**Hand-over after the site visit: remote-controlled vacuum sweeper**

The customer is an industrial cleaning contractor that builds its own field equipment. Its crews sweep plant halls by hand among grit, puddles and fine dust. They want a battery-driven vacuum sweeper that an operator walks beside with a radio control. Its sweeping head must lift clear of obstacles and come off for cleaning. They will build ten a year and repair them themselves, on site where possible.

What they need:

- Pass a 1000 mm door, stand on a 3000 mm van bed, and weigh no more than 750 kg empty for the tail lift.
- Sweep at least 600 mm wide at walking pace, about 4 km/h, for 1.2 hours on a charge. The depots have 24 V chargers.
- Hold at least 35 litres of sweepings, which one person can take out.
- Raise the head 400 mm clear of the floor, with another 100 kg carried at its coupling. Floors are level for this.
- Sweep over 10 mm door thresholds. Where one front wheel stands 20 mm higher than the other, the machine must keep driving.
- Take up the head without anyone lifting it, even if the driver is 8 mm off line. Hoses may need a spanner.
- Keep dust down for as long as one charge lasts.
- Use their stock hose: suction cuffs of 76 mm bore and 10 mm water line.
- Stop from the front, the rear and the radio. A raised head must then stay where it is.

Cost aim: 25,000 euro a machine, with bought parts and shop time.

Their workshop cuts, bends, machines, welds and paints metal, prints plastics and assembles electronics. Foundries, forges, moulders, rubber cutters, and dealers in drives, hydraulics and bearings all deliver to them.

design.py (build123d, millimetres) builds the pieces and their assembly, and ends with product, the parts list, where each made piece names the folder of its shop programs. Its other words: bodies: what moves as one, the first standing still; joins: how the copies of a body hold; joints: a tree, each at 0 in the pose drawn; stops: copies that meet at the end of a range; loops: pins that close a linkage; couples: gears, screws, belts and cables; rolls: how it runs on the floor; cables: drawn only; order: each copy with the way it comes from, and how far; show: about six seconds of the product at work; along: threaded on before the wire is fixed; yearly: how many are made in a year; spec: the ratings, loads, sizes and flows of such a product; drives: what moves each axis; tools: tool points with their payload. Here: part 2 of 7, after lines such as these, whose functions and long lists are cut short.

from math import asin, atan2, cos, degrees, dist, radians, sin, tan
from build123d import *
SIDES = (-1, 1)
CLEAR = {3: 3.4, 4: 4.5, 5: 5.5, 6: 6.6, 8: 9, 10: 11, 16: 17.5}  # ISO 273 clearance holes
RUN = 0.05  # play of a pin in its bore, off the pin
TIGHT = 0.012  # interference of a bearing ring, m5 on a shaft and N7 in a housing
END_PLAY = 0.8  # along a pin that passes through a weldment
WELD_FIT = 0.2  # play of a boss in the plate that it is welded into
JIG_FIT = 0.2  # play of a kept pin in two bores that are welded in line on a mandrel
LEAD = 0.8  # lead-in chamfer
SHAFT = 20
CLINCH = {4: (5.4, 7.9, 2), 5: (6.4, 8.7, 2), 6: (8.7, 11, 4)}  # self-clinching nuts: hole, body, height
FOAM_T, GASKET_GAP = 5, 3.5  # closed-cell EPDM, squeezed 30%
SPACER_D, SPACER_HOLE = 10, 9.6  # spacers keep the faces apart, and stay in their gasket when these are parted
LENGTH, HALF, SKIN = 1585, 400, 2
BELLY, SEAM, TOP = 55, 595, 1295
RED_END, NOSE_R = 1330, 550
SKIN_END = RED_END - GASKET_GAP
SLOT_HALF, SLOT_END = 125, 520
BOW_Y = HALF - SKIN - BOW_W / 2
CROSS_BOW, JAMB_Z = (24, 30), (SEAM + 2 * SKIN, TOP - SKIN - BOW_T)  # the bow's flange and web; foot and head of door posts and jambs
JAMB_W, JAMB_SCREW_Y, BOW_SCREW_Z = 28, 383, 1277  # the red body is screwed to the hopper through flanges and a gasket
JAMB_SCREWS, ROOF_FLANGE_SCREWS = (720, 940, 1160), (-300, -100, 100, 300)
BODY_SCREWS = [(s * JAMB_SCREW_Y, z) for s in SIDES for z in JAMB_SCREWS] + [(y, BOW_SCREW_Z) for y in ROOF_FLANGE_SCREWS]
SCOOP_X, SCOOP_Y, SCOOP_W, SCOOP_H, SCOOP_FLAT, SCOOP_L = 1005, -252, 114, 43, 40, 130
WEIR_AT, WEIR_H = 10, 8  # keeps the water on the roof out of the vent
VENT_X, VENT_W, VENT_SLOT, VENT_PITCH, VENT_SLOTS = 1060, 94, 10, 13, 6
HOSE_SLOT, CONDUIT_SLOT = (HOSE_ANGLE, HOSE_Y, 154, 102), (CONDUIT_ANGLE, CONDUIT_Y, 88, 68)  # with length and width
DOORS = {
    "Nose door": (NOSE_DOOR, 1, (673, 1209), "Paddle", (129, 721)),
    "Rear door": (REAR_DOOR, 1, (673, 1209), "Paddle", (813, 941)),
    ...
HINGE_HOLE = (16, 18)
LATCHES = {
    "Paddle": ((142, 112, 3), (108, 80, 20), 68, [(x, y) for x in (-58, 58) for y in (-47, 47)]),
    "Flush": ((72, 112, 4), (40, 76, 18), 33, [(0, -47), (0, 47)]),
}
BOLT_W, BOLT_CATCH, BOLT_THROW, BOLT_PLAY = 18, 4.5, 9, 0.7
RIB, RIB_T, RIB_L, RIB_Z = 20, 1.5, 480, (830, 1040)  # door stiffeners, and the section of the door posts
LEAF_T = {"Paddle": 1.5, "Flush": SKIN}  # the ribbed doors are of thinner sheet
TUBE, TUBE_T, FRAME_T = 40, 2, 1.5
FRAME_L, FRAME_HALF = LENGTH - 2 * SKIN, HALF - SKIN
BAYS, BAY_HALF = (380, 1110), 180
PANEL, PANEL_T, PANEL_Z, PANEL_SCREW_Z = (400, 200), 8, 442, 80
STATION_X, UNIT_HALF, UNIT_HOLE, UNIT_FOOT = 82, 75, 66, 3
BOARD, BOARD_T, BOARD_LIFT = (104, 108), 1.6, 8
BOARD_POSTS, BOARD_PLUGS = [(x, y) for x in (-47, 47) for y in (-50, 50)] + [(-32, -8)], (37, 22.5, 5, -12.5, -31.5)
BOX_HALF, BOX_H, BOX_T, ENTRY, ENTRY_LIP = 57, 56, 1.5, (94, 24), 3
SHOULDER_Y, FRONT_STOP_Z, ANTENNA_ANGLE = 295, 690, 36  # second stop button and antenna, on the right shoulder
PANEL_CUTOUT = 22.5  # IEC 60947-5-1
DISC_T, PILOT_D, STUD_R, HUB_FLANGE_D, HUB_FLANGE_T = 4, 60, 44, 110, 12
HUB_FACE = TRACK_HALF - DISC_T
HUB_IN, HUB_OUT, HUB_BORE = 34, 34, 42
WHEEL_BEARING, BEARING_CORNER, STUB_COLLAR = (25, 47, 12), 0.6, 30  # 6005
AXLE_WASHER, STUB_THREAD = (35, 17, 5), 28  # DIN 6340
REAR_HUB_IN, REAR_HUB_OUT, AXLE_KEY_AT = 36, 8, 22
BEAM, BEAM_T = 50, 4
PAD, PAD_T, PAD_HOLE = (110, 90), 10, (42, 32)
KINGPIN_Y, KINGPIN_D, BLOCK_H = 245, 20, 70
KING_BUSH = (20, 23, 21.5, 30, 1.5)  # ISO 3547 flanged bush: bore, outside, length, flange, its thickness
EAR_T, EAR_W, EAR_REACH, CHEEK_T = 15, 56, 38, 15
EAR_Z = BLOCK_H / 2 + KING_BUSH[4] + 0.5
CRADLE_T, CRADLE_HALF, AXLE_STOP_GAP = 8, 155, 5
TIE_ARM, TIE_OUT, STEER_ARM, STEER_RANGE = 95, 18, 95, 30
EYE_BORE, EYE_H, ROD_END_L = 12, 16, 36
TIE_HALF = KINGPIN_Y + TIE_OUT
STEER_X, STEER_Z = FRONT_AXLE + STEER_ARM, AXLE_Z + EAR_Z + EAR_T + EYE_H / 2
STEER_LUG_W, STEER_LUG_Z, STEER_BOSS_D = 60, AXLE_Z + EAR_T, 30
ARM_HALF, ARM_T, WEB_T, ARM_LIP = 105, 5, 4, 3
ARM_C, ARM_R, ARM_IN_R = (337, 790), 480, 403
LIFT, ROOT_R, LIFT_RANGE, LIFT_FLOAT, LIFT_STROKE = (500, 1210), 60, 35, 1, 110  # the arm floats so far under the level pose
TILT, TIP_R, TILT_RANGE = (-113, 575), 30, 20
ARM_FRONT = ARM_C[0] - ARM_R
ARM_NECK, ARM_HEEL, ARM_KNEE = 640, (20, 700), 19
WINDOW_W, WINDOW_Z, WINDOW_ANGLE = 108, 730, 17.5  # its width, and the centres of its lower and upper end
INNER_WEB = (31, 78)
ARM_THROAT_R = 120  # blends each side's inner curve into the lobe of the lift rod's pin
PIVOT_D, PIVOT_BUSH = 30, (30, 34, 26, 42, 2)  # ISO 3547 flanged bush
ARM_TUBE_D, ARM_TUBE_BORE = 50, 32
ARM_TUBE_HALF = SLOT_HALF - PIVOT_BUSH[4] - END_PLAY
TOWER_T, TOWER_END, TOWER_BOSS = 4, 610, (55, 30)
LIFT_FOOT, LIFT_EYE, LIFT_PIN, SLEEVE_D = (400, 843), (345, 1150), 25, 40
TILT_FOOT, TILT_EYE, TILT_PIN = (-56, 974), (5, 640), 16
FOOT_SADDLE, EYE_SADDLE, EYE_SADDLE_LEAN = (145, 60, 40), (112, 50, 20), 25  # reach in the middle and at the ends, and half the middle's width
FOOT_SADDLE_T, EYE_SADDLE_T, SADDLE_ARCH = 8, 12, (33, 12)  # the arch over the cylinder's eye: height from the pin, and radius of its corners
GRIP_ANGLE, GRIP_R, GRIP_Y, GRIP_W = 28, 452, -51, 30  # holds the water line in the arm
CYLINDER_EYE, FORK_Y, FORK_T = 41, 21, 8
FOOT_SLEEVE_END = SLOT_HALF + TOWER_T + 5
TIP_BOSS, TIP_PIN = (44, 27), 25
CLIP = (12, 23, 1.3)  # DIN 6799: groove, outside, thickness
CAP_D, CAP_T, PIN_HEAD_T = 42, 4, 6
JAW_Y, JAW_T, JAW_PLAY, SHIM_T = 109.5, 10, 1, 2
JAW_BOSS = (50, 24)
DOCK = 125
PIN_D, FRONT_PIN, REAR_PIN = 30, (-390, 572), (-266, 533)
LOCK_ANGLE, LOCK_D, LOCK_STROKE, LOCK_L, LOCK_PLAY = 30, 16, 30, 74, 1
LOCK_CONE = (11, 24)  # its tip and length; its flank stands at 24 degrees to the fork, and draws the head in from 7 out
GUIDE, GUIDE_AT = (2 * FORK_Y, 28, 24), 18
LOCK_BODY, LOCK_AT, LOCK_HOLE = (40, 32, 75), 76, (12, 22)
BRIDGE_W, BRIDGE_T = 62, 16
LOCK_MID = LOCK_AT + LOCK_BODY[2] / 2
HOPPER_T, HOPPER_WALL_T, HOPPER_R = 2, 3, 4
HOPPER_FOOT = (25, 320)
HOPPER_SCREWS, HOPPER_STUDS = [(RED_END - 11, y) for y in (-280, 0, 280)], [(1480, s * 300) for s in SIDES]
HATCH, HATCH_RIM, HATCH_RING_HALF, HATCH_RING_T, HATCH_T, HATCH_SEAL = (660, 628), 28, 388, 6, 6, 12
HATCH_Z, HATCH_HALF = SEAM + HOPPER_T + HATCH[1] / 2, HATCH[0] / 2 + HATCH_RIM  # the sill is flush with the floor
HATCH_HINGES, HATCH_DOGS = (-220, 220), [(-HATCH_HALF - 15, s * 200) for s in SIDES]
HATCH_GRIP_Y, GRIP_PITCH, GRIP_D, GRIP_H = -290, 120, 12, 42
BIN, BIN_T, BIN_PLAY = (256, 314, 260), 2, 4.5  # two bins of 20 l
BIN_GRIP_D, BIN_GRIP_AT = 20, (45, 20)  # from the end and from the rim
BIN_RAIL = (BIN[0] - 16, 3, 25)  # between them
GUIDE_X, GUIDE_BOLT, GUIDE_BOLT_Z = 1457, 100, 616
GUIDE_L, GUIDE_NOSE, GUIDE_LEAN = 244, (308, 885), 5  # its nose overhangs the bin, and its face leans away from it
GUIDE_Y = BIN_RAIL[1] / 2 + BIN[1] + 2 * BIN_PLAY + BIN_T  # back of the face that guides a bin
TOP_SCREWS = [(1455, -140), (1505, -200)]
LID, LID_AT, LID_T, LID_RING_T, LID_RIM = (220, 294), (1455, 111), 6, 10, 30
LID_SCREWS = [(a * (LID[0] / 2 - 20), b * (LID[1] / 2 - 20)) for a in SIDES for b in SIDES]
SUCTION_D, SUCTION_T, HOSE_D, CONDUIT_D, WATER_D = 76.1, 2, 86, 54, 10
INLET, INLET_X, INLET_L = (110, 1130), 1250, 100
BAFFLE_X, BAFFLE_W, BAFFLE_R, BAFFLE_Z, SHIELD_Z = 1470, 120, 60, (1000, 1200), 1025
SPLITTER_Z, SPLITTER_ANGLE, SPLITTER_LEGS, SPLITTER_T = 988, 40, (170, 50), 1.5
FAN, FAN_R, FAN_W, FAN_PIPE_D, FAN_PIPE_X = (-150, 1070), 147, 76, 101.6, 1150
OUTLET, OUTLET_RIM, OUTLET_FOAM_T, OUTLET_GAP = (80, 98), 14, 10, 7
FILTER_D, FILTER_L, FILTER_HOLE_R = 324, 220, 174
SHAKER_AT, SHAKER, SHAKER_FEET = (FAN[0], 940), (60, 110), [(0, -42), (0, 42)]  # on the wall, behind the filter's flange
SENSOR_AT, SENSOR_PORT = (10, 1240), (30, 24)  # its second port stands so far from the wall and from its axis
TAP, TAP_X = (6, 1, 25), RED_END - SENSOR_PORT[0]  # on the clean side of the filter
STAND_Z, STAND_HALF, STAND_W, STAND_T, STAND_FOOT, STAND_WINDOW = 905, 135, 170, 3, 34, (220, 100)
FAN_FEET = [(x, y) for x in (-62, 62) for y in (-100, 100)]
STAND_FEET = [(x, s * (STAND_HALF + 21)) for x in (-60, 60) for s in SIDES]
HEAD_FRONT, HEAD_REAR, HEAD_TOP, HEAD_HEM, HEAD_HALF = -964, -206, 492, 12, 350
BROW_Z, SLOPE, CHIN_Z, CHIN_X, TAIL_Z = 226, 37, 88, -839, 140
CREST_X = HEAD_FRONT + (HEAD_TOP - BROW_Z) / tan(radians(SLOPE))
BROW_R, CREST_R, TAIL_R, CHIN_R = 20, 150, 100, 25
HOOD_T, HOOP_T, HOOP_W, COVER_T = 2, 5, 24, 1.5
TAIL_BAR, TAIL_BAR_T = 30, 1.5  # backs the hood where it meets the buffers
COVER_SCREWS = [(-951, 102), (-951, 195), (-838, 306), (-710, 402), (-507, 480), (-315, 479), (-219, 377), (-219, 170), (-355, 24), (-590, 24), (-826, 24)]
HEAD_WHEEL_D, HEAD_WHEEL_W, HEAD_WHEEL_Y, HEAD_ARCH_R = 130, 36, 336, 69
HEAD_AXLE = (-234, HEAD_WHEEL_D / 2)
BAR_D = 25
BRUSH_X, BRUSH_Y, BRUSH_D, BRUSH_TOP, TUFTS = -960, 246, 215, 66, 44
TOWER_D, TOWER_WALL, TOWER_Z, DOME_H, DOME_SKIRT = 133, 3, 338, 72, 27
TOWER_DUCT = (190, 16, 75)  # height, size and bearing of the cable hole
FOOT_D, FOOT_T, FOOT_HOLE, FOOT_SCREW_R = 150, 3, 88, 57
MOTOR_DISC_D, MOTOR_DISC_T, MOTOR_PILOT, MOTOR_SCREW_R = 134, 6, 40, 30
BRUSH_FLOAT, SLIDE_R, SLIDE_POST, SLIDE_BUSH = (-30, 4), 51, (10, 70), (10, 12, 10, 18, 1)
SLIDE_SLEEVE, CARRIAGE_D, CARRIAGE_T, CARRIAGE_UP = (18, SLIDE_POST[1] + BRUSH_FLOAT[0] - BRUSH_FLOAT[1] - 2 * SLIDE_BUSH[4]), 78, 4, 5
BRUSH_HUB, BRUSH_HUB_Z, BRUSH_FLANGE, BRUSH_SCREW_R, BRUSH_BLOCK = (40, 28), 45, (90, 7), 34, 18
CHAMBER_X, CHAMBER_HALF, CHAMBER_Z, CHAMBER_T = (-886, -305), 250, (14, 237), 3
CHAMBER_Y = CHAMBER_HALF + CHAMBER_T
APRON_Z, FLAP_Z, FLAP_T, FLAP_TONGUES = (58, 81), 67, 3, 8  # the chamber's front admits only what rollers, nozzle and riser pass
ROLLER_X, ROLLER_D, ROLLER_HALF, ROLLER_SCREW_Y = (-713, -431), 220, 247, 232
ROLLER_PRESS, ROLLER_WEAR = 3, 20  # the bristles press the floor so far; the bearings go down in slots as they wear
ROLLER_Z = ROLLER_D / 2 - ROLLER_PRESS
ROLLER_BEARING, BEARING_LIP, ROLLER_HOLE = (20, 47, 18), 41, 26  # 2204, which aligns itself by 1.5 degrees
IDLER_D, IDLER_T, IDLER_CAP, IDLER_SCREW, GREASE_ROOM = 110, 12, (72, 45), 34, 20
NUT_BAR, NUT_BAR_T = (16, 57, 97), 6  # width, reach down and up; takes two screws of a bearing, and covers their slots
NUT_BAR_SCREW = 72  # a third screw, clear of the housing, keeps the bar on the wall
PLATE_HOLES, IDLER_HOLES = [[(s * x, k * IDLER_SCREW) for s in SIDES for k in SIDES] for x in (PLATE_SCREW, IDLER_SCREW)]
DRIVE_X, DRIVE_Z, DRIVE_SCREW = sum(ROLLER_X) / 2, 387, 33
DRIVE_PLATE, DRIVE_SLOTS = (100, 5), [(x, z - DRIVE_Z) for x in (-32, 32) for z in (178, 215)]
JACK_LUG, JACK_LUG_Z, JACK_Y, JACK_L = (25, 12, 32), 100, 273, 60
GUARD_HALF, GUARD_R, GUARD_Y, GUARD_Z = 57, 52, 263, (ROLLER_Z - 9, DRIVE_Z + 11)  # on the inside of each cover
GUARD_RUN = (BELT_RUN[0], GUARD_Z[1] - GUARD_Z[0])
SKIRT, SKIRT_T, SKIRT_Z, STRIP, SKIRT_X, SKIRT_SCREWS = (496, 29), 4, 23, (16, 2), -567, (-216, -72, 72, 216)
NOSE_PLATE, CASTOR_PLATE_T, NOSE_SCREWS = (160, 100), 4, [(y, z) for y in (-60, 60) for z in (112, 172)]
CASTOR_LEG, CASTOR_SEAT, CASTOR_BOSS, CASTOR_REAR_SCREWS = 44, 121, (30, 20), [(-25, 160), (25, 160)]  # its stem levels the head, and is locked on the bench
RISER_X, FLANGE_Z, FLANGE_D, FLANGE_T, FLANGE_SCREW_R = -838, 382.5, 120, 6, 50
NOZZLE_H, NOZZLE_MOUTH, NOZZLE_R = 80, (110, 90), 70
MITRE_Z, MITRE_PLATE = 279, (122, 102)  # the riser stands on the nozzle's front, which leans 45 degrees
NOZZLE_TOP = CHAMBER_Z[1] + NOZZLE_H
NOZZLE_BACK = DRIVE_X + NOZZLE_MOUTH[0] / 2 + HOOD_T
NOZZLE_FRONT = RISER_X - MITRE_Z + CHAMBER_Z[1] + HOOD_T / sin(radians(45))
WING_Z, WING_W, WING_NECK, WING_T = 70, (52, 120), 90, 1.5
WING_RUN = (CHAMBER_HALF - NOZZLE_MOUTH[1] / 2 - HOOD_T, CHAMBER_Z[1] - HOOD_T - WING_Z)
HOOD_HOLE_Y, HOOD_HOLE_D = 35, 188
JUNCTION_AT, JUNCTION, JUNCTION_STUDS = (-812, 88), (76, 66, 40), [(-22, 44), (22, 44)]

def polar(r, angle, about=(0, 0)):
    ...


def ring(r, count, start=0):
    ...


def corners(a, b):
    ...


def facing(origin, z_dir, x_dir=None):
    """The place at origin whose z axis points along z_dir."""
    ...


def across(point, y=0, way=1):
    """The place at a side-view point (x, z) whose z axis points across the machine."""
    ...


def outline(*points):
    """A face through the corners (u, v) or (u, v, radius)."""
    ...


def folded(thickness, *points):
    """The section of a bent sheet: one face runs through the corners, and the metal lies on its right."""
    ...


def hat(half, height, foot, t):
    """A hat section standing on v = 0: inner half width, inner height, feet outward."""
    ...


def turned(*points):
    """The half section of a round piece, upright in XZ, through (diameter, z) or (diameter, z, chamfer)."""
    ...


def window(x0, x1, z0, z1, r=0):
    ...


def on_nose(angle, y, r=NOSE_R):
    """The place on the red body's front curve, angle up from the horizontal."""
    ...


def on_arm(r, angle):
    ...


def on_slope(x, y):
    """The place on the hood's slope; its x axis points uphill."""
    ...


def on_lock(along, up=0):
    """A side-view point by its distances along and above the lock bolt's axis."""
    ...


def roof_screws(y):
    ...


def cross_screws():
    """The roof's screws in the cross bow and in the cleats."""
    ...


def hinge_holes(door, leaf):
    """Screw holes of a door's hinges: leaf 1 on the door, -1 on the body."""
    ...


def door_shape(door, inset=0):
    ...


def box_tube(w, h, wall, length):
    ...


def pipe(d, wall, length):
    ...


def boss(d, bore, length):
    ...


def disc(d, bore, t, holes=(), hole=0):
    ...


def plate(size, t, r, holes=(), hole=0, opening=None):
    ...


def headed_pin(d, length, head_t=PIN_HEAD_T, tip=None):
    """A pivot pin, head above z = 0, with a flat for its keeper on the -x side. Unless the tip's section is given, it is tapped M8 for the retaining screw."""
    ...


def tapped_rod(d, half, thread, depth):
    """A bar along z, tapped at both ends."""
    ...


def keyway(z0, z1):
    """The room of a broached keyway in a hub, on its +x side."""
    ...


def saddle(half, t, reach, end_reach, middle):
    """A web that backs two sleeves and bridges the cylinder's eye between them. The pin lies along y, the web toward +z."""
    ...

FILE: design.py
def make_rear_jamb():
    with BuildPart() as p:
        with BuildSketch(Plane.YZ):
            add(window(FRAME_HALF - JAMB_W, FRAME_HALF, *JAMB_Z))
            with Locations(*[(JAMB_SCREW_Y, z) for z in JAMB_SCREWS]):
                Circle(CLEAR[6] / 2, mode=Mode.SUBTRACT)
        extrude(amount=SKIN / 2, both=True)
    return p.part


def make_roof_flange():
    half = FRAME_HALF - JAMB_W - 1
    with BuildPart() as p:
        with BuildSketch(Plane.YZ):
            add(window(-half, half, TOP - SKIN - JAMB_W, TOP - SKIN))
            with Locations(*[(y, BOW_SCREW_Z) for y in ROOF_FLANGE_SCREWS]):
                Circle(CLEAR[6] / 2, mode=Mode.SUBTRACT)
        extrude(amount=SKIN / 2, both=True)
    return p.part


def make_body_gasket():
    """It seals the joint between the red body and the hopper."""
    with BuildPart() as p:
        with BuildSketch(Plane.YZ):
            add(window(-HALF, HALF, SEAM, TOP))
            add(window(JAMB_W - FRAME_HALF, FRAME_HALF - JAMB_W, 0, TOP - SKIN - JAMB_W, 6), mode=Mode.SUBTRACT)
            with Locations(*BODY_SCREWS):
                Circle(SPACER_HOLE / 2, mode=Mode.SUBTRACT)
        extrude(amount=-FOAM_T)
    return p.part


def make_roof():
    with BuildPart() as p:
        with BuildSketch(Plane.XZ):
            add(folded(SKIN, (0, SEAM), (0, TOP, NOSE_R), (SKIN_END, TOP)))
        extrude(amount=HALF, both=True)
        with Locations((SLOT_END, 0, SEAM)):
            Box(NOSE_R, 2 * SLOT_HALF, TOP, align=(Align.MAX, Align.CENTER, Align.MIN), mode=Mode.SUBTRACT)
        with Locations(*roof_screws(-BOW_Y), *roof_screws(BOW_Y), *cross_screws()):
            Hole(CLEAR[5] / 2, 3 * SKIN)
        with Locations(facing((0, SHOULDER_Y, FRONT_STOP_Z), (-1, 0, 0)), on_nose(ANTENNA_ANGLE, SHOULDER_Y)):
            Hole(PANEL_CUTOUT / 2, 3 * SKIN)
        with BuildSketch(Plane.XY.offset(TOP)):
            with Locations((VENT_X, SCOOP_Y)), GridLocations(VENT_PITCH, 0, VENT_SLOTS, 1):
                SlotOverall(VENT_W, VENT_SLOT, rotation=90)
        extrude(amount=-SKIN, mode=Mode.SUBTRACT)
        for angle, y, length, width in (HOSE_SLOT, CONDUIT_SLOT):
            with BuildSketch(Plane(on_nose(angle, y))):
                SlotOverall(length, width, rotation=90)
            extrude(amount=15, both=True, mode=Mode.SUBTRACT)
    return p.part


def make_scoop_top():
    with BuildPart() as p:
        with BuildSketch(Plane.XZ):
            add(folded(SKIN, (0, SCOOP_H), (SCOOP_FLAT, SCOOP_H, 2 * SKIN), (SCOOP_L - 4, SKIN, SKIN), (SCOOP_L + 8, SKIN)))
        extrude(amount=SCOOP_W / 2 - SKIN, both=True)
    return p.part


def make_scoop_side():
    with BuildPart() as p:
        with BuildSketch(Plane.XZ):
            add(outline((0, 0), (SCOOP_L - 4, 0), (SCOOP_L - 4, SKIN), (SCOOP_FLAT, SCOOP_H, 2 * SKIN), (0, SCOOP_H)))
        extrude(amount=SKIN / 2, both=True)
    return p.part


def make_scoop_weir():
    with BuildPart() as p:
        Box(SKIN, SCOOP_W - 2 * SKIN, WEIR_H, align=(Align.MIN, Align.CENTER, Align.MIN))
    return p.part


def door_leaf(door):
    _, edge, _, kind, latch = DOORS[door]
    _, pan, tip, screws = LATCHES[kind]
    with BuildPart() as p:
        with BuildSketch(Plane.XZ):
            add(door_shape(door))
            with Locations(*hinge_holes(door, 1)):
                Circle(CLINCH[4][0] / 2, mode=Mode.SUBTRACT)
            with Locations(latch):
                RectangleRounded(pan[0] + 1, pan[1] + 1, 4, mode=Mode.SUBTRACT)
                with Locations(((1 - 2 * edge) * tip / 2, 0)):
                    Rectangle(tip + 2, BOLT_W + 2, mode=Mode.SUBTRACT)
                with Locations(*screws):
                    Circle((CLINCH[4][0] if kind == "Paddle" else CLEAR[4]) / 2, mode=Mode.SUBTRACT)
        extrude(amount=LEAF_T[kind] / 2, both=True)
    return p.part


def make_nose_door():
    return door_leaf("Nose door")


def make_rear_door():
    return door_leaf("Rear door")


def make_front_service_door():
    return door_leaf("Front service door")


def make_rear_service_door():
    return door_leaf("Rear service door")


def make_battery_door():
    return door_leaf("Battery door")


def make_door_rib():
    return box_tube(RIB, RIB, RIB_T, RIB_L)


# ---- Front axle and hubs ----

def make_axle_beam():
    return box_tube(BEAM, BEAM, BEAM_T, 2 * KINGPIN_Y - BEAM)


def make_axle_stop():
    return plate((2 * (EAR_Z + CRADLE_T), TUBE), PAD_T, 3)


def make_actuator_lug():
    """It reaches back from the beam to the actuator's rear eye, which is the origin."""
    root, half = BEAM / 2 - STEER_ARM, STEER_LUG_W / 2
    with BuildPart() as p:
        with BuildSketch():
            add(outline((root, -half), (22, -20, 18), (22, 20, 18), (root, half)))
        extrude(amount=-EAR_T)
    return p.part


def make_actuator_boss():
    h = STEER_Z - EYE_H / 2 - STEER_LUG_Z
    with BuildPart() as p:
        revolve(turned((0, 0), (STEER_BOSS_D, 0, LEAD), (STEER_BOSS_D, h, LEAD), (10, h), (10, h - 22), (0, h - 22)), Axis.Z)
    return p.part


def make_kingpin_block():
    with BuildPart() as p:
        with BuildSketch():
            RectangleRounded(BEAM, BEAM, 5)
            Circle(KING_BUSH[1] / 2, mode=Mode.SUBTRACT)
        extrude(amount=BLOCK_H)
        chamfer([e for e in p.edges().filter_by(GeomType.CIRCLE) if e.radius > 10], 0.5)
    return p.part


def knuckle_ear(arm=None):
    """The kingpin stands at the origin and the wheel toward +y; arm is the tapped eye of a lever."""
    with BuildPart() as p:
        with BuildSketch():
            add(outline((-EAR_W / 2, EAR_REACH), (-EAR_W / 2, -EAR_W / 2, 24), (EAR_W / 2, -EAR_W / 2, 24), (EAR_W / 2, EAR_REACH)))
            if arm:
                SlotCenterPoint((arm[0] / 2, arm[1] / 2), arm, 34)
                with Locations(arm):
                    Circle(10 / 2, mode=Mode.SUBTRACT)
            Circle(KINGPIN_D / 2, mode=Mode.SUBTRACT)
        extrude(amount=EAR_T / 2, both=True)
    return p.part


def make_knuckle_ear():
    return knuckle_ear()


def make_track_arm():
    return knuckle_ear((-TIE_ARM, TIE_OUT))


def make_steering_lever():
    return knuckle_ear((-STEER_ARM, 0))


def make_knuckle_cheek():
    with BuildPart() as p:
        with BuildSketch():
            RectangleRounded(EAR_W + 8, 2 * (EAR_Z + EAR_T) + 8, 8)
            Circle((STUB_COLLAR + WELD_FIT) / 2, mode=Mode.SUBTRACT)
        extrude(amount=CHEEK_T)
    return p.part


def make_stub_axle():
    collar, seat, d = HUB_FACE - HUB_IN - KINGPIN_Y - EAR_REACH, HUB_IN + HUB_OUT - 1, WHEEL_BEARING[0]
    with BuildPart() as p:
        revolve(turned((0, -collar), (STUB_COLLAR, -collar, LEAD), (STUB_COLLAR, 0), (d, 0), (d, seat, LEAD), (16, seat), (16, seat + STUB_THREAD, 1.5), (0, seat + STUB_THREAD)), Axis.Z)
        fillet(p.edges().filter_by(GeomType.CIRCLE).filter_by_position(Axis.Z, 0, 0).sort_by(SortBy.RADIUS)[0], BEARING_CORNER)
    return p.part


def make_front_hub():
    seat, w = WHEEL_BEARING[1] - TIGHT, WHEEL_BEARING[2]
    with BuildPart() as p:
        revolve(turned((seat, -HUB_IN, LEAD), (PILOT_D - 4, -HUB_IN, LEAD), (PILOT_D - 4, -HUB_FLANGE_T), (HUB_FLANGE_D, -HUB_FLANGE_T, LEAD), (HUB_FLANGE_D, 0, LEAD),
                       (PILOT_D - 0.2, 0), (PILOT_D - 0.2, HUB_OUT, 4), (seat, HUB_OUT, LEAD), (seat, HUB_OUT - w), (HUB_BORE, HUB_OUT - w), (HUB_BORE, w - HUB_IN), (seat, w - HUB_IN)), Axis.Z)
        with Locations(*ring(STUD_R, 4, 45)):
            Hole(10 / 2)
    return p.part


def make_hub_spacer():
    return pipe(STUB_COLLAR, 2, HUB_IN + HUB_OUT - 2 * WHEEL_BEARING[2])


def make_rear_hub():
    with BuildPart() as p:
        revolve(turned((SHAFT, -REAR_HUB_IN, LEAD), (46, -REAR_HUB_IN, LEAD), (46, -HUB_FLANGE_T), (HUB_FLANGE_D, -HUB_FLANGE_T, LEAD), (HUB_FLANGE_D, 0, LEAD),
                       (PILOT_D - 0.2, 0), (PILOT_D - 0.2, REAR_HUB_OUT, LEAD), (SHAFT, REAR_HUB_OUT, LEAD)), Axis.Z)
        add(keyway(-REAR_HUB_IN, REAR_HUB_OUT), mode=Mode.SUBTRACT)
        with Locations(*ring(STUD_R, 4, 45)):
            Hole(10 / 2)
    return p.part


def make_kingpin():
    return headed_pin(KINGPIN_D, 2 * (EAR_Z + EAR_T) + END_PLAY)


def make_pendulum_pin():
    return headed_pin(KINGPIN_D, 2 * (EAR_Z + CRADLE_T) + END_PLAY)


def make_tie_rod():
    return tapped_rod(20, TIE_HALF - ROD_END_L, 12, 28)


# ---- Lift arm ----

def make_arm_side():
    top, neck = ARM_C[1] + ARM_R, TILT[0] + TIP_R
    with BuildPart() as p:
        with BuildSketch(Plane.XZ) as side:
            with BuildLine():
                Polyline((LIFT[0], LIFT[1] - ROOT_R), (LIFT[0], top), (ARM_C[0], top))
                RadiusArc((ARM_C[0], top), (ARM_FRONT, ARM_C[1]), -ARM_R)
                Polyline((ARM_FRONT, ARM_C[1]), (ARM_FRONT, TILT[1]), (neck, TILT[1]), (neck, ARM_NECK), ARM_HEEL, on_arm(ARM_IN_R, ARM_KNEE))
                RadiusArc(on_arm(ARM_IN_R, ARM_KNEE), on_arm(ARM_IN_R, INNER_WEB[1]), ARM_IN_R)
                Polyline(on_arm(ARM_IN_R, INNER_WEB[1]), polar(36, 225, LIFT_EYE), polar(36, 283, LIFT_EYE), (LIFT[0], LIFT[1] - ROOT_R))
            make_face()
            fillet(side.vertices().sort_by_distance(on_arm(ARM_IN_R, INNER_WEB[1]))[0], ARM_THROAT_R)
            for centre, r, hole in ((LIFT, ROOT_R, ARM_TUBE_D), (TILT, TIP_R, TIP_BOSS[0]), (LIFT_EYE, 36, SLEEVE_D)):
                with Locations(centre):
                    Circle(r)
                    Circle((hole + WELD_FIT) / 2, mode=Mode.SUBTRACT)
        extrude(amount=ARM_T / 2, both=True)
    return p.part


def make_arm_back():
    r, lean = ARM_R - ARM_LIP, WINDOW_ANGLE + 3
    x, z = on_arm(r, WINDOW_ANGLE)
    with BuildPart() as p:
        with BuildSketch(Plane.XZ):
            add(folded(WEB_T, (ARM_C[0] - r, ARM_NECK), (ARM_C[0] - r, ARM_C[1] + r, r), (LIFT[0] - 10, ARM_C[1] + r)))
        extrude(amount=ARM_HALF - ARM_T, both=True)
        with BuildSketch(Plane.XZ):
            add(outline((ARM_FRONT - 10, WINDOW_Z), (ARM_FRONT + 30, WINDOW_Z), polar(30, -lean, (x, z)), polar(-30, -lean, (x, z))))
        extrude(amount=WINDOW_W / 2, both=True, mode=Mode.SUBTRACT)
        with Locations(facing((ARM_FRONT, 0, WINDOW_Z), (1, 0, 0)), facing((x, 0, z), (cos(radians(lean)), 0, -sin(radians(lean))), (0, 1, 0))):
            Cylinder(WINDOW_W / 2, 40, mode=Mode.SUBTRACT)
    return p.part


def make_arm_belly():
    r = ARM_IN_R + ARM_LIP
    with BuildPart() as p:
        with BuildSketch(Plane.XZ):
            with BuildLine():
                a = CenterArc(ARM_C, r, 180 - INNER_WEB[1], INNER_WEB[1] - INNER_WEB[0])
                b = CenterArc(ARM_C, r + WEB_T, 180 - INNER_WEB[1], INNER_WEB[1] - INNER_WEB[0])
                Line(a @ 0, b @ 0)
                Line(a @ 1, b @ 1)
            make_face()
        extrude(amount=ARM_HALF - ARM_T, both=True)
    return p.part


def make_tilt_lug():
    outer, inner = ARM_R - ARM_LIP - WEB_T, ARM_IN_R + ARM_LIP + WEB_T
    with BuildPart() as p:
        with BuildSketch(Plane.XZ):
            with BuildLine():
                RadiusArc(on_arm(outer, 29), on_arm(outer, 42), outer)
                Line(on_arm(outer, 42), on_arm(inner, 42))
                RadiusArc(on_arm(inner, 42), on_arm(inner, 29), -inner)
                Polyline(on_arm(inner, 29), polar(22, -25, TILT_FOOT), polar(22, 175, TILT_FOOT), on_arm(outer, 29))
            make_face()
            with Locations(TILT_FOOT):
                Circle(22)
                Circle((TILT_PIN + JIG_FIT) / 2, mode=Mode.SUBTRACT)
        extrude(amount=FORK_T / 2, both=True)
    return p.part


def make_arm_tube():
    half, seat, deep = ARM_TUBE_HALF, PIVOT_BUSH[1], PIVOT_BUSH[2]
    with BuildPart() as p:
        revolve(turned((seat, -half, LEAD), (ARM_TUBE_D, -half, LEAD), (ARM_TUBE_D, half, LEAD), (seat, half, LEAD), (seat, half - deep),
                       (ARM_TUBE_BORE, half - deep), (ARM_TUBE_BORE, deep - half), (seat, deep - half)), Axis.Z)
    return p.part


def make_eye_sleeve():
    return boss(SLEEVE_D, LIFT_PIN, ARM_HALF + 3 - FORK_Y)


def make_eye_saddle():
    return saddle(ARM_HALF - ARM_T, EYE_SADDLE_T, *EYE_SADDLE)


def make_line_grip():
    with BuildPart() as p:
        with BuildSketch():
            root = ARM_R - ARM_LIP - WEB_T - GRIP_R
            add(outline((root, -GRIP_W / 2), (root, GRIP_W / 2), (-GRIP_W / 2, GRIP_W / 2, 10), (-GRIP_W / 2, -GRIP_W / 2, 10)))
            Circle(TOWER_DUCT[1] / 2, mode=Mode.SUBTRACT)
        extrude(amount=WEB_T)
    return p.part


def make_tip_boss():
    return boss(TIP_BOSS[0], TIP_PIN, TIP_BOSS[1])


def make_arm_pin():
    return headed_pin(PIVOT_D, 2 * (SLOT_HALF + TOWER_BOSS[1]) + END_PLAY)


def make_foot_pin():
    return headed_pin(LIFT_PIN, 2 * FOOT_SLEEVE_END + END_PLAY)


def make_eye_pin():
    return headed_pin(LIFT_PIN, 2 * (ARM_HALF + 3) + END_PLAY)


def make_tilt_cylinder_pin():
    """A clip holds it, for no driver reaches it between the arm's sides."""
    d, grip = TILT_PIN - RUN, 2 * (FORK_Y + FORK_T) + END_PLAY
    groove = grip + CLIP[2] + RUN
    return headed_pin(TILT_PIN, grip, 4, [(d, -grip), (CLIP[0], -grip), (CLIP[0], -groove), (d, -groove), (d, -groove - 3.5, LEAD), (0, -groove - 3.5)])


def make_coupler_pin():
    """Its screw draws its shoulder against the tip boss, so that it turns only in the jaw's bush."""
    journal = JAW_Y + JAW_BOSS[1] + 0.5 - ARM_HALF
    end = journal + TIP_BOSS[1] - 0.5
    with BuildPart() as p:
        revolve(turned((0, PIN_HEAD_T), (PIVOT_D + 10, PIN_HEAD_T, LEAD), (PIVOT_D + 10, 0), (PIVOT_D - RUN, 0), (PIVOT_D - RUN, -journal, 0.5), (TIP_PIN - RUN, -journal),
                       (TIP_PIN - RUN, -end, LEAD), (8, -end), (8, 20 - end), (0, 20 - end)), Axis.Z)
    return p.part


def make_pin_cap():
    return disc(CAP_D, CLEAR[8], CAP_T)


# ---- Coupler ----

def jaw_mouth(pin, flare, spare=0):
    """The slot that takes a pin of the head, open toward the front; its root stands spare behind the pin."""
    x, z, r = pin[0] + DOCK, pin[1], PIN_D / 2 + JAW_PLAY
    return outline((x + PIN_D / 2 + spare, z - r, r), (x + PIN_D / 2 + spare, z + r, r), (x - 12, z + r), (x - 52, z + r + flare[1]), (x - 52, z - r - flare[0]), (x - 12, z - r))


def make_jaw_plate():
    with BuildPart() as p:
        with BuildSketch(Plane.XZ):
            add(outline((-303, 547), (-268, 520, 25), (-85, 522, 60), (-17, 584, 30), (14, 644, 60), (22, 675, 30), (-5, 712, 30), (-56, 692, 5), (-8, 662, 14), (-26, 636, 14),
                        (-72, 676, 22), (-140, 655, 30), (-165, 630, 30), (-280, 620, 30), (-306, 592)))
            add(jaw_mouth(FRONT_PIN, (14, 12)), mode=Mode.SUBTRACT)
            with Locations(TILT):
                Circle((JAW_BOSS[0] + WELD_FIT) / 2, mode=Mode.SUBTRACT)
        extrude(amount=JAW_T / 2, both=True)
    return p.part


def make_jaw_boss():
    return boss(JAW_BOSS[0], PIVOT_BUSH[1], JAW_BOSS[1])


def make_coupler_fork():
    seat = -LOCK_BODY[1] / 2
    with BuildPart() as p:
        with BuildSketch(Plane.XZ):
            add(outline((-190, 502, 2), (-120, 502, 18), on_lock(LOCK_MID - BRIDGE_W / 2 - 1, seat - BRIDGE_T), on_lock(LOCK_MID - BRIDGE_W / 2 - 1, seat), on_lock(LOCK_MID + BRIDGE_W / 2, seat),
                        polar(20, -60, TILT_EYE), polar(20, 118, TILT_EYE), (-190, 568, 3)))
            with Locations(TILT_EYE):
                Circle(20)
                Circle((TILT_PIN + JIG_FIT) / 2, mode=Mode.SUBTRACT)
            add(jaw_mouth(REAR_PIN, (12, 14), 2), mode=Mode.SUBTRACT)
        extrude(amount=FORK_T / 2, both=True)
    return p.part


def make_coupler_bridge():
    with BuildPart() as p:
        with BuildSketch():
            Rectangle(2 * JAW_Y, BRIDGE_W)
            with Locations(*corners(*LOCK_HOLE)):
                Circle(CLEAR[6] / 2, mode=Mode.SUBTRACT)
        extrude(amount=BRIDGE_T)
    return p.part


def make_lock_guide():
    with BuildPart() as p:
        Box(*GUIDE, align=(Align.CENTER, Align.CENTER, Align.MIN))
        Hole(LOCK_D / 2)
        chamfer(p.edges().filter_by(GeomType.CIRCLE), 0.5)
    return p.part


def make_lock_bolt():
    with BuildPart() as p:
        revolve(turned((0, 0), (LOCK_CONE[0], 0, LEAD), (LOCK_D - 0.1, LOCK_CONE[1]), (LOCK_D - 0.1, LOCK_L, LEAD), (8, LOCK_L), (8, LOCK_L - 16), (0, LOCK_L - 16)), Axis.Z)
    return p.part


# ---- Hopper and services ----

def make_hopper_shell():
    with BuildPart() as p:
        with BuildSketch(Plane.XY.offset(SEAM)):
            add(folded(HOPPER_T, (RED_END, HALF), (LENGTH, HALF, HOPPER_R), (LENGTH, -HALF, HOPPER_R), (RED_END, -HALF)))
        extrude(amount=TOP - HOPPER_T - SEAM)
        with BuildSketch(Plane.YZ.offset(LENGTH)):
            add(window(-HATCH[0] / 2, HATCH[0] / 2, SEAM - HATCH_RIM, HATCH_Z + HATCH[1] / 2, 6))
        extrude(amount=-HOPPER_T, mode=Mode.SUBTRACT)
        with Locations(*[across((GUIDE_X + s * GUIDE_BOLT, GUIDE_BOLT_Z)) for s in SIDES]):
            Hole(CLEAR[6] / 2, HALF)
    return p.part

def make_hopper_floor():
    half, rear, (foot, foot_half) = HALF - HOPPER_T, LENGTH - HOPPER_T, HOPPER_FOOT
    with BuildPart() as p:
        with BuildSketch():
            add(outline((RED_END, -half), (rear, -half, 3), (rear, half, 3), (RED_END, half), (RED_END, foot_half), (RED_END - foot, foot_half, 6), (RED_END - foot, -foot_half, 6), (RED_END, -foot_half)))
            add(window(rear, LENGTH, -HATCH[0] / 2, HATCH[0] / 2))
            with Locations(*HOPPER_SCREWS):
                Circle(CLEAR[6] / 2, mode=Mode.SUBTRACT)
        extrude(amount=HOPPER_T)
    return p.part


def make_hopper_wall():
    with BuildPart() as p:
        with BuildSketch(Plane.YZ):
            add(window(HOPPER_T - HALF, HALF - HOPPER_T, SEAM + HOPPER_T, TOP - HOPPER_T))
            for centre, d in ((INLET, SUCTION_D + 0.4), (FAN, FAN_PIPE_D + 0.4), (SENSOR_AT, CLINCH[5][0])):
                with Locations(centre):
                    Circle(d / 2, mode=Mode.SUBTRACT)
            for centre, studs in ((FAN, ring(FILTER_HOLE_R, 4, 45)), (SHAKER_AT, SHAKER_FEET)):
                with Locations(centre), Locations(*studs):
                    Circle(6 / 2, mode=Mode.SUBTRACT)
            with Locations(*BODY_SCREWS):
                Circle(CLINCH[6][0] / 2, mode=Mode.SUBTRACT)
        extrude(amount=HOPPER_WALL_T)
    return p.part


def make_hopper_top():
    with BuildPart() as p:
        with BuildSketch():
            add(outline((RED_END, -HALF), (LENGTH, -HALF, HOPPER_R), (LENGTH, HALF, HOPPER_R), (RED_END, HALF)))
            with Locations(LID_AT):
                RectangleRounded(LID[0] - 2 * LID_RIM, LID[1] - 2 * LID_RIM, 12, mode=Mode.SUBTRACT)
            with Locations(*TOP_SCREWS):
                Circle(CLINCH[5][0] / 2, mode=Mode.SUBTRACT)
        extrude(amount=HOPPER_T)
    return p.part


def make_inlet_spigot():
    return pipe(SUCTION_D, SUCTION_T, INLET_L)


def make_fan_pipe():
    with BuildPart() as p:
        add(pipe(FAN_PIPE_D, 2, RED_END + HOPPER_WALL_T - FAN_PIPE_X))
        with Locations(facing((0, FAN_PIPE_D / 2, TAP_X - FAN_PIPE_X), (0, 1, 0))):
            Hole((TAP[0] + WELD_FIT) / 2, 4)
    return p.part


def make_pressure_tap():
    return pipe(*TAP)


def make_baffle():
    with BuildPart() as p:
        with BuildSketch(Plane.XZ):
            add(folded(HOPPER_T, (RED_END + HOPPER_WALL_T, BAFFLE_Z[1]), (BAFFLE_X, BAFFLE_Z[1], BAFFLE_R), (BAFFLE_X, BAFFLE_Z[0])))
        extrude(amount=BAFFLE_W / 2, both=True)
    return p.part


def make_filter_shield():
    """It closes the baffle's side toward the filter."""
    wall = RED_END + HOPPER_WALL_T
    with BuildPart() as p:
        with BuildSketch(Plane.XZ):
            add(outline((wall, SHIELD_Z), (BAFFLE_X, SHIELD_Z), (BAFFLE_X, BAFFLE_Z[1], BAFFLE_R), (wall, BAFFLE_Z[1])))
        extrude(amount=SPLITTER_T)
    return p.part


def make_splitter():
    """Its ridge halves the stream from the baffle; the long leg leads one half over to the left bin, and roofs the gap between the bins."""
    with BuildPart() as p:
        with BuildSketch(Plane.YZ):
            add(folded(SPLITTER_T, (-SPLITTER_LEGS[0], 0), (0, 0, 2 * SPLITTER_T), polar(SPLITTER_LEGS[1], -2 * SPLITTER_ANGLE)))
        extrude(amount=GUIDE_L)
    return p.part


def hatch_hinge_holes(leaf):
    """Screw holes of the hatch's hinges: leaf 1 on the hatch, -1 on its ring."""
    return [(HATCH_HALF - leaf * HINGE_HOLE[0], z + s * HINGE_HOLE[1]) for z in HATCH_HINGES for s in SIDES]


def make_hatch_ring():
    with BuildPart() as p:
        add(plate((2 * HATCH_RING_HALF, HATCH[1] + 2 * HATCH_RIM), HATCH_RING_T, 6, hatch_hinge_holes(-1), 4, HATCH))
        with Locations(*HATCH_DOGS):
            Hole(8 / 2)
    return p.part


def make_hatch_gasket():
    return plate([v + 8 + 2 * HATCH_SEAL for v in HATCH], FOAM_T, 8, opening=[v + 8 for v in HATCH])


def make_hatch():
    with BuildPart() as p:
        add(plate([v + 2 * HATCH_RIM for v in HATCH], HATCH_T, 12, hatch_hinge_holes(1), 4))
        with Locations(*[(HATCH_GRIP_Y, s * GRIP_PITCH / 2) for s in SIDES]):
            Hole(CLEAR[6] / 2)
    return p.part


def make_bin():
    length, half, h = BIN[0], BIN[1] / 2, BIN[2]
    with BuildPart() as p:
        with BuildSketch(Plane.YZ):
            add(folded(BIN_T, (half, h), (half, 0, 2 * BIN_T), (-half, 0, 2 * BIN_T), (-half, h)))
        extrude(amount=length / 2, both=True)
    return p.part


def make_bin_end():
    half, h = BIN[1] / 2 - BIN_T, BIN[2]
    with BuildPart() as p:
        with BuildSketch(Plane.YZ):
            add(outline((-half, BIN_T, BIN_T), (half, BIN_T, BIN_T), (half, h), (-half, h)))
        extrude(amount=BIN_T / 2, both=True)
    return p.part


def make_bin_grip():
    return pipe(BIN_GRIP_D, BIN_T, BIN[1] - 2 * BIN_T)


def make_bin_rail():
    with BuildPart() as p:
        Box(*BIN_RAIL)
    return p.part


def make_bin_guide():
    """It fills the room beside a bin, guides its foot, and sheds the sweepings over its rim."""
    wall, (nose, high), face, low = HALF - HOPPER_T, GUIDE_NOSE, GUIDE_Y + GUIDE_LEAN, GUIDE_BOLT_Z + 20
    with BuildPart() as p:
        with BuildSketch(Plane.YZ):
            add(folded(BIN_T, (wall, high + wall - nose), (nose, high, BIN_T), (face, high + nose - face, 2 * BIN_T), (GUIDE_Y, low, BIN_T), (wall, low, 2 * BIN_T), (wall, GUIDE_BOLT_Z - 14)))
        extrude(amount=GUIDE_L / 2, both=True)
        with Locations(*[across((s * GUIDE_BOLT, GUIDE_BOLT_Z), wall) for s in SIDES]):
            Hole(CLINCH[6][0] / 2, 2 * BIN_T)
    return p.part


def lid_piece(t, hole):
    return plate([v - 16 for v in LID], t, 12, LID_SCREWS, hole, [v - 2 * LID_RIM for v in LID])


def make_lid_ring():
    return lid_piece(LID_RING_T, 6)


def make_lid_gasket():
    return lid_piece(FOAM_T, SPACER_HOLE)


def make_lid():
    return plate(LID, LID_T, 8, LID_SCREWS, CLEAR[6])


def make_outlet_gasket():
    return plate([v + 2 * OUTLET_RIM for v in OUTLET], OUTLET_FOAM_T, 5, opening=OUTLET)


def make_fan_leg():
    height = STAND_Z - STAND_T - SEAM
    with BuildPart() as p:
        with BuildSketch(Plane.YZ):
            add(folded(STAND_T, (STAND_HALF + STAND_T + STAND_FOOT, 0), (STAND_HALF, 0, 2 * STAND_T), (STAND_HALF, height, STAND_T), (FAN_FEET[1][1] - 20, height)))
        extrude(amount=STAND_W / 2, both=True)
        with BuildSketch(Plane.XZ):
            with Locations((0, height / 2)):
                SlotOverall(*STAND_WINDOW, rotation=90)
        extrude(amount=-STAND_HALF - STAND_T, mode=Mode.SUBTRACT)
        with Locations(*STAND_FEET[1::2]):
            Hole(CLEAR[6] / 2, 2 * STAND_T)
        with Locations((0, 0, STAND_Z - SEAM)), Locations(*FAN_FEET[1::2]):
            Hole(CLEAR[6] / 2, 2 * STAND_T)
    return p.part


def make_drive_panel():
    with BuildPart() as p:
        add(plate(PANEL, PANEL_T, 6, corners(BAY_HALF, PANEL_SCREW_Z), CLEAR[5]))
        with Locations(*[(s * STATION_X, 0) for s in SIDES]), Locations(*corners(UNIT_HOLE, UNIT_HOLE)):
            Hole(5 / 2)
    return p.part


def make_control_panel():
    with BuildPart() as p:
        add(make_drive_panel())
        with Locations((-STATION_X, 0)), Locations(*BOARD_POSTS):
            Hole(3 / 2)
    return p.part


def make_board_cover():
    with BuildPart() as p:
        with BuildSketch(Plane.YZ):
            add(hat(BOX_HALF, BOX_H, UNIT_HALF - BOX_HALF - BOX_T, BOX_T))
        extrude(amount=UNIT_HALF, both=True)
        with Locations(*corners(UNIT_HOLE, UNIT_HOLE)):
            Hole(CLEAR[5] / 2, 2 * BOX_T)
    return p.part


def make_cover_back():
    with BuildPart() as p:
        with BuildSketch(Plane.YZ):
            add(outline((-BOX_HALF, 0), (BOX_HALF, 0), (BOX_HALF, BOX_H, BOX_T), (-BOX_HALF, BOX_H, BOX_T)))
        extrude(amount=BOX_T / 2, both=True)
    return p.part


def make_cover_front():
    with BuildPart() as p:
        add(make_cover_back())
        Box(2 * BOX_T, ENTRY[0], 2 * ENTRY[1], mode=Mode.SUBTRACT)
    return p.part


def make_control_board():
    with BuildPart() as p:
        add(plate(BOARD, BOARD_T, 3, BOARD_POSTS, 3.2))
        with Locations(*[(4.68 - BOARD[0] / 2, BOARD_PLUGS[k] + y) for k, y in ((0, -2.35), (0, 2.35), (1, 0), (2, -3.85), (2, 3.85), (3, 0), (4, -5.35), (4, 5.35))]):
            Hole(3 / 2)  # pegs of the Micro-Fit 3.0 sockets
    return p.part


# ---- Sweeping head ----

def head_shape(inset):
    """The head's side view with its chin and wheel arch, inset from the hood's outside."""
    lean = inset * tan(radians((90 - SLOPE) / 2))
    return outline((HEAD_FRONT + inset, CHIN_Z + inset), (CHIN_X + inset, CHIN_Z + inset, CHIN_R + inset), (CHIN_X + inset, HEAD_HEM + inset), (HEAD_REAR - inset, HEAD_HEM + inset),
                   (HEAD_REAR - inset, HEAD_TOP - inset, TAIL_R - inset), (CREST_X + inset * tan(radians(SLOPE / 2)), HEAD_TOP - inset, CREST_R - inset),
                   (HEAD_FRONT + inset, BROW_Z - lean, max(BROW_R - inset, 5))) - Face(Wire.make_circle(HEAD_ARCH_R + inset, Plane((*HEAD_AXLE, 0))))


def make_hood():
    r = TOWER_D / 2 + 0.02
    with BuildPart() as p:
        with BuildSketch(Plane.XZ):
            add(folded(HOOD_T, (HEAD_FRONT, CHIN_Z), (HEAD_FRONT, BROW_Z, BROW_R), (CREST_X, HEAD_TOP, CREST_R), (HEAD_REAR, HEAD_TOP, TAIL_R), (HEAD_REAR, TAIL_Z)))
        extrude(amount=HEAD_HALF, both=True)
        for s in SIDES:
            with Locations((HEAD_FRONT, s * BRUSH_Y, CHIN_Z)):
                Box(2 * BROW_R, 2 * r, 2 * (BROW_Z - CHIN_Z + 2), mode=Mode.SUBTRACT)
            with BuildSketch(Plane(on_slope(BRUSH_X, s * BRUSH_Y))):
                Ellipse(r / cos(radians(SLOPE)), r)
                Rectangle(BROW_R, 2 * r, align=(Align.MAX, Align.CENTER))
            extrude(amount=10, both=True, mode=Mode.SUBTRACT)
        with Locations(on_slope(RISER_X, HOOD_HOLE_Y)):
            Hole(HOOD_HOLE_D / 2, 5)
        with Locations(*[facing((HEAD_FRONT, y, z), (-1, 0, 0)) for y, z in NOSE_SCREWS]):
            Hole(CLEAR[6] / 2, 5)
    return p.part


def off_towers(edge):
    """The hood's notches are welded to the brush towers, and stay square."""
    return abs(abs(edge.center().Y) - BRUSH_Y) > TOWER_D / 2 + 1


def make_head_beam():
    return box_tube(TUBE, TUBE, TUBE_T, 2 * HEAD_HALF)


def make_tail_bar():
    return box_tube(TAIL_BAR, TAIL_BAR, TAIL_BAR_T, 2 * CHAMBER_HALF)


def make_side_hoop():
    with BuildPart() as p:
        with BuildSketch(Plane.XZ):
            add(head_shape(0))
            add(head_shape(HOOP_W), mode=Mode.SUBTRACT)
            with Locations(*COVER_SCREWS):
                Circle(5 / 2, mode=Mode.SUBTRACT)
        extrude(amount=HOOP_T / 2, both=True)
    return p.part


def make_head_cover():
    with BuildPart() as p:
        with BuildSketch(Plane.XZ):
            add(head_shape(2))
            with Locations(*COVER_SCREWS):
                Circle(CLEAR[5] / 2, mode=Mode.SUBTRACT)
        extrude(amount=COVER_T / 2, both=True)
    return p.part


def make_belt_guard():
    """Two of these make a fence round the belt, which comes off with the cover."""
    end = dist(GUARD_RUN, (0, 0)) / 2 + GUARD_HALF
    with BuildPart() as p:
        with BuildSketch():
            add(folded(COVER_T, (0, -GUARD_HALF), (end, -GUARD_HALF, GUARD_R), (end, GUARD_HALF, GUARD_R), (0, GUARD_HALF)))
        extrude(amount=HEAD_HALF + HOOP_T - GUARD_Y)
    return p.part


def make_brush_tower():
    with BuildPart() as p:
        add(pipe(TOWER_D, TOWER_WALL, TOWER_Z - CHIN_Z))
        with Locations(facing((TOWER_D / 2, 0, TOWER_DUCT[0] - CHIN_Z), (1, 0, 0))):
            Hole(TOWER_DUCT[1] / 2, 3 * TOWER_WALL)  # for the motor's lead
    return p.part


def make_tower_foot():
    """The brush's axis is the origin, and the head's side lies toward +y."""
    front, rear, out = HEAD_FRONT - BRUSH_X, CHAMBER_X[0] + 16 - BRUSH_X, HEAD_HALF + HOOP_T - BRUSH_Y
    with BuildPart() as p:
        with BuildSketch():
            add(outline((front, -150), (rear, -150, 8), (rear, out, 8), (front, out)))
            Circle(FOOT_D / 2)
            Circle(FOOT_HOLE / 2, mode=Mode.SUBTRACT)
            SlotCenterToCenter(2 * SLIDE_R, SLIDE_SLEEVE[0] + 4, mode=Mode.SUBTRACT)
            with Locations(*ring(FOOT_SCREW_R, 4, 45)):
                Circle(CLINCH[6][0] / 2, mode=Mode.SUBTRACT)
        extrude(amount=FOOT_T / 2, both=True)
    return p.part


def make_motor_disc():
    """It shuts the tower from below, and carries the two posts."""
    with BuildPart() as p:
        add(disc(MOTOR_DISC_D, BAR_D + 3, MOTOR_DISC_T, ring(FOOT_SCREW_R, 4, 45), CLEAR[6]))
        with Locations(*ring(SLIDE_R, 2)):
            Hole(8 / 2)
    return p.part


def make_brush_carriage():
    """The motor stands on it, and a sleeve is welded into the hollow of each arm."""
    with BuildPart() as p:
        with BuildSketch():
            Circle(CARRIAGE_D / 2)
            Rectangle(2 * SLIDE_R - 10, SLIDE_SLEEVE[0] + 2)
            Circle((MOTOR_PILOT + 0.3) / 2, mode=Mode.SUBTRACT)
            with Locations(*ring(SLIDE_R, 2)):
                Circle(SLIDE_SLEEVE[0] / 2, mode=Mode.SUBTRACT)
            with Locations(*ring(MOTOR_SCREW_R, 4, 45)):
                Circle(CLEAR[6] / 2, mode=Mode.SUBTRACT)
        extrude(amount=CARRIAGE_T)
    return p.part


def make_slide_sleeve():
    return disc(SLIDE_SLEEVE[0], SLIDE_BUSH[1], SLIDE_SLEEVE[1])


def make_brush_hub():
    (d, h), (flange, t) = BRUSH_HUB, BRUSH_FLANGE
    with BuildPart() as p:
        revolve(turned((SHAFT, 0, LEAD), (d, 0, LEAD), (d, h - t), (flange, h - t, LEAD), (flange, h, LEAD), (SHAFT, h, LEAD)), Axis.Z)
        add(keyway(0, h), mode=Mode.SUBTRACT)
        with Locations(*ring(BRUSH_SCREW_R, 3, 60)):
            Hole(6 / 2)
    return p.part


def chamber_side(driven):
    """A side wall of the roller chamber; driven is the roller that has its pulley on this side."""
    with BuildPart() as p:
        with BuildSketch(Plane.XZ):
            add(outline((CHAMBER_X[0], CHIN_Z), (CHIN_X, CHIN_Z, CHIN_R), (CHIN_X, CHAMBER_Z[0], 5), (HEAD_REAR - HOOD_T, CHAMBER_Z[0], 35), (HEAD_REAR - HOOD_T, CHAMBER_Z[1]), (CHAMBER_X[0], CHAMBER_Z[1], 4)))
            with Locations(HEAD_AXLE):
                Circle((BAR_D + WELD_FIT) / 2, mode=Mode.SUBTRACT)
            for x, holes in ((ROLLER_X[driven], PLATE_HOLES), (ROLLER_X[1 - driven], IDLER_HOLES)):
                with Locations((x, ROLLER_Z - ROLLER_WEAR / 2)):
                    SlotCenterToCenter(ROLLER_WEAR, ROLLER_HOLE, rotation=90, mode=Mode.SUBTRACT)
                    with Locations(*holes, *[(u, NUT_BAR_SCREW) for u, _ in holes[::2]]):
                        SlotCenterToCenter(ROLLER_WEAR, CLEAR[6], rotation=90, mode=Mode.SUBTRACT)
            with Locations((DRIVE_X, DRIVE_Z)), Locations(*DRIVE_SLOTS):
                Circle(CLINCH[6][0] / 2, mode=Mode.SUBTRACT)
            with Locations(*[(SKIRT_X + x, SKIRT_Z) for x in SKIRT_SCREWS]):
                Circle(CLINCH[5][0] / 2, mode=Mode.SUBTRACT)
        extrude(amount=CHAMBER_T / 2, both=True)
    return p.part


def make_chamber_side_left():
    return chamber_side(0)


def make_chamber_side_right():
    return chamber_side(1)


def make_nut_bar():
    width, down, up = NUT_BAR
    with BuildPart() as p:
        with BuildSketch():
            add(window(-width / 2, width / 2, -down, up, 3))
            with Locations((0, -IDLER_SCREW), (0, IDLER_SCREW), (0, NUT_BAR_SCREW)):
                Circle(6 / 2, mode=Mode.SUBTRACT)
        extrude(amount=NUT_BAR_T)
    return p.part


def make_jack_lug():
    with BuildPart() as p:
        Box(*JACK_LUG, align=(Align.CENTER, Align.CENTER, Align.MIN))
        with Locations(across((0, JACK_Y - CHAMBER_Y))):
            Hole(6 / 2)
    return p.part


def make_chamber_roof():
    (front, rear), (low, high) = CHAMBER_X, CHAMBER_Z
    with BuildPart() as p:
        with BuildSketch(Plane.XZ):
            add(folded(HOOD_T, (CHIN_X, APRON_Z[0]), (CHIN_X, APRON_Z[1], HOOD_T), (front, APRON_Z[1] + CHIN_X - front, 2 * HOOD_T), (front, high, 2 * HOOD_T), (rear, high, 2 * HOOD_T), (rear, low)))
        extrude(amount=CHAMBER_HALF, both=True)
        with BuildSketch(Plane.XY.offset(high)):
            with Locations((DRIVE_X, 0)):
                RectangleRounded(*NOZZLE_MOUTH, 2)
        extrude(amount=-HOOD_T, mode=Mode.SUBTRACT)
        with Locations((*JUNCTION_AT, high)), Locations(*JUNCTION_STUDS):
            Hole(6 / 2, 5)
        with Locations(*[facing((front, y, z), (1, 0, 0)) for y, z in CASTOR_REAR_SCREWS]):
            Hole(CLEAR[6] / 2, 5)
        with Locations(*[facing((x, y, z), (1, 0, 0)) for x, z in ((rear, SKIRT_Z), (CHIN_X, FLAP_Z)) for y in SKIRT_SCREWS]):
            Hole(CLINCH[5][0] / 2, 5)
    return p.part


def make_nozzle_lid():
    """Its curve turns what the rollers throw up between them toward the riser."""
    with BuildPart() as p:
        with BuildSketch(Plane.XZ):
            add(folded(HOOD_T, (NOZZLE_FRONT + NOZZLE_H, NOZZLE_TOP), (NOZZLE_BACK, NOZZLE_TOP, NOZZLE_R), (NOZZLE_BACK, CHAMBER_Z[1])))
        extrude(amount=NOZZLE_MOUTH[1] / 2, both=True)
    return p.part


def make_nozzle_cheek():
    with BuildPart() as p:
        with BuildSketch(Plane.XZ):
            add(outline((NOZZLE_FRONT, CHAMBER_Z[1]), (NOZZLE_BACK, CHAMBER_Z[1]), (NOZZLE_BACK, NOZZLE_TOP, NOZZLE_R), (NOZZLE_FRONT + NOZZLE_H, NOZZLE_TOP)))
        extrude(amount=HOOD_T / 2, both=True)
    return p.part


def make_nozzle_front():
    """Its lower edge lies along y, and its hole matches the bore of the mitred riser."""
    bore, lean = SUCTION_D / 2 - SUCTION_T, sin(radians(45))
    with BuildPart() as p:
        with BuildSketch():
            Rectangle(*MITRE_PLATE, align=(Align.MIN, Align.CENTER))
            with Locations(((MITRE_Z - CHAMBER_Z[1]) / lean - HOOD_T, 0)):
                Ellipse(bore / lean, bore, mode=Mode.SUBTRACT)
        extrude(amount=HOOD_T)
    return p.part


def make_nozzle_wing():
    """Two of these rise between the rollers from the side walls to the nozzle's mouth, and gather the sweepings and the air to it."""
    side = [(0, WING_W[0] / 2), (WING_NECK, WING_W[0] / 2), (dist(WING_RUN, (0, 0)), WING_W[1] / 2)]
    with BuildPart() as p:
        with BuildSketch():
            add(outline(*side, *[(u, -v) for u, v in side[::-1]]))
        extrude(amount=-WING_T)
    return p.part


def skirt_piece(height, t):
    with BuildPart() as p:
        with BuildSketch():
            add(window(-SKIRT[0] / 2, SKIRT[0] / 2, STRIP[0] / 2 - height, STRIP[0] / 2, 2))
            with Locations(*[(x, 0) for x in SKIRT_SCREWS]):
                Circle(CLEAR[5] / 2, mode=Mode.SUBTRACT)
        extrude(amount=t)
    return p.part


def make_skirt():
    return skirt_piece(SKIRT[1], SKIRT_T)


def make_skirt_strip():
    return skirt_piece(*STRIP)
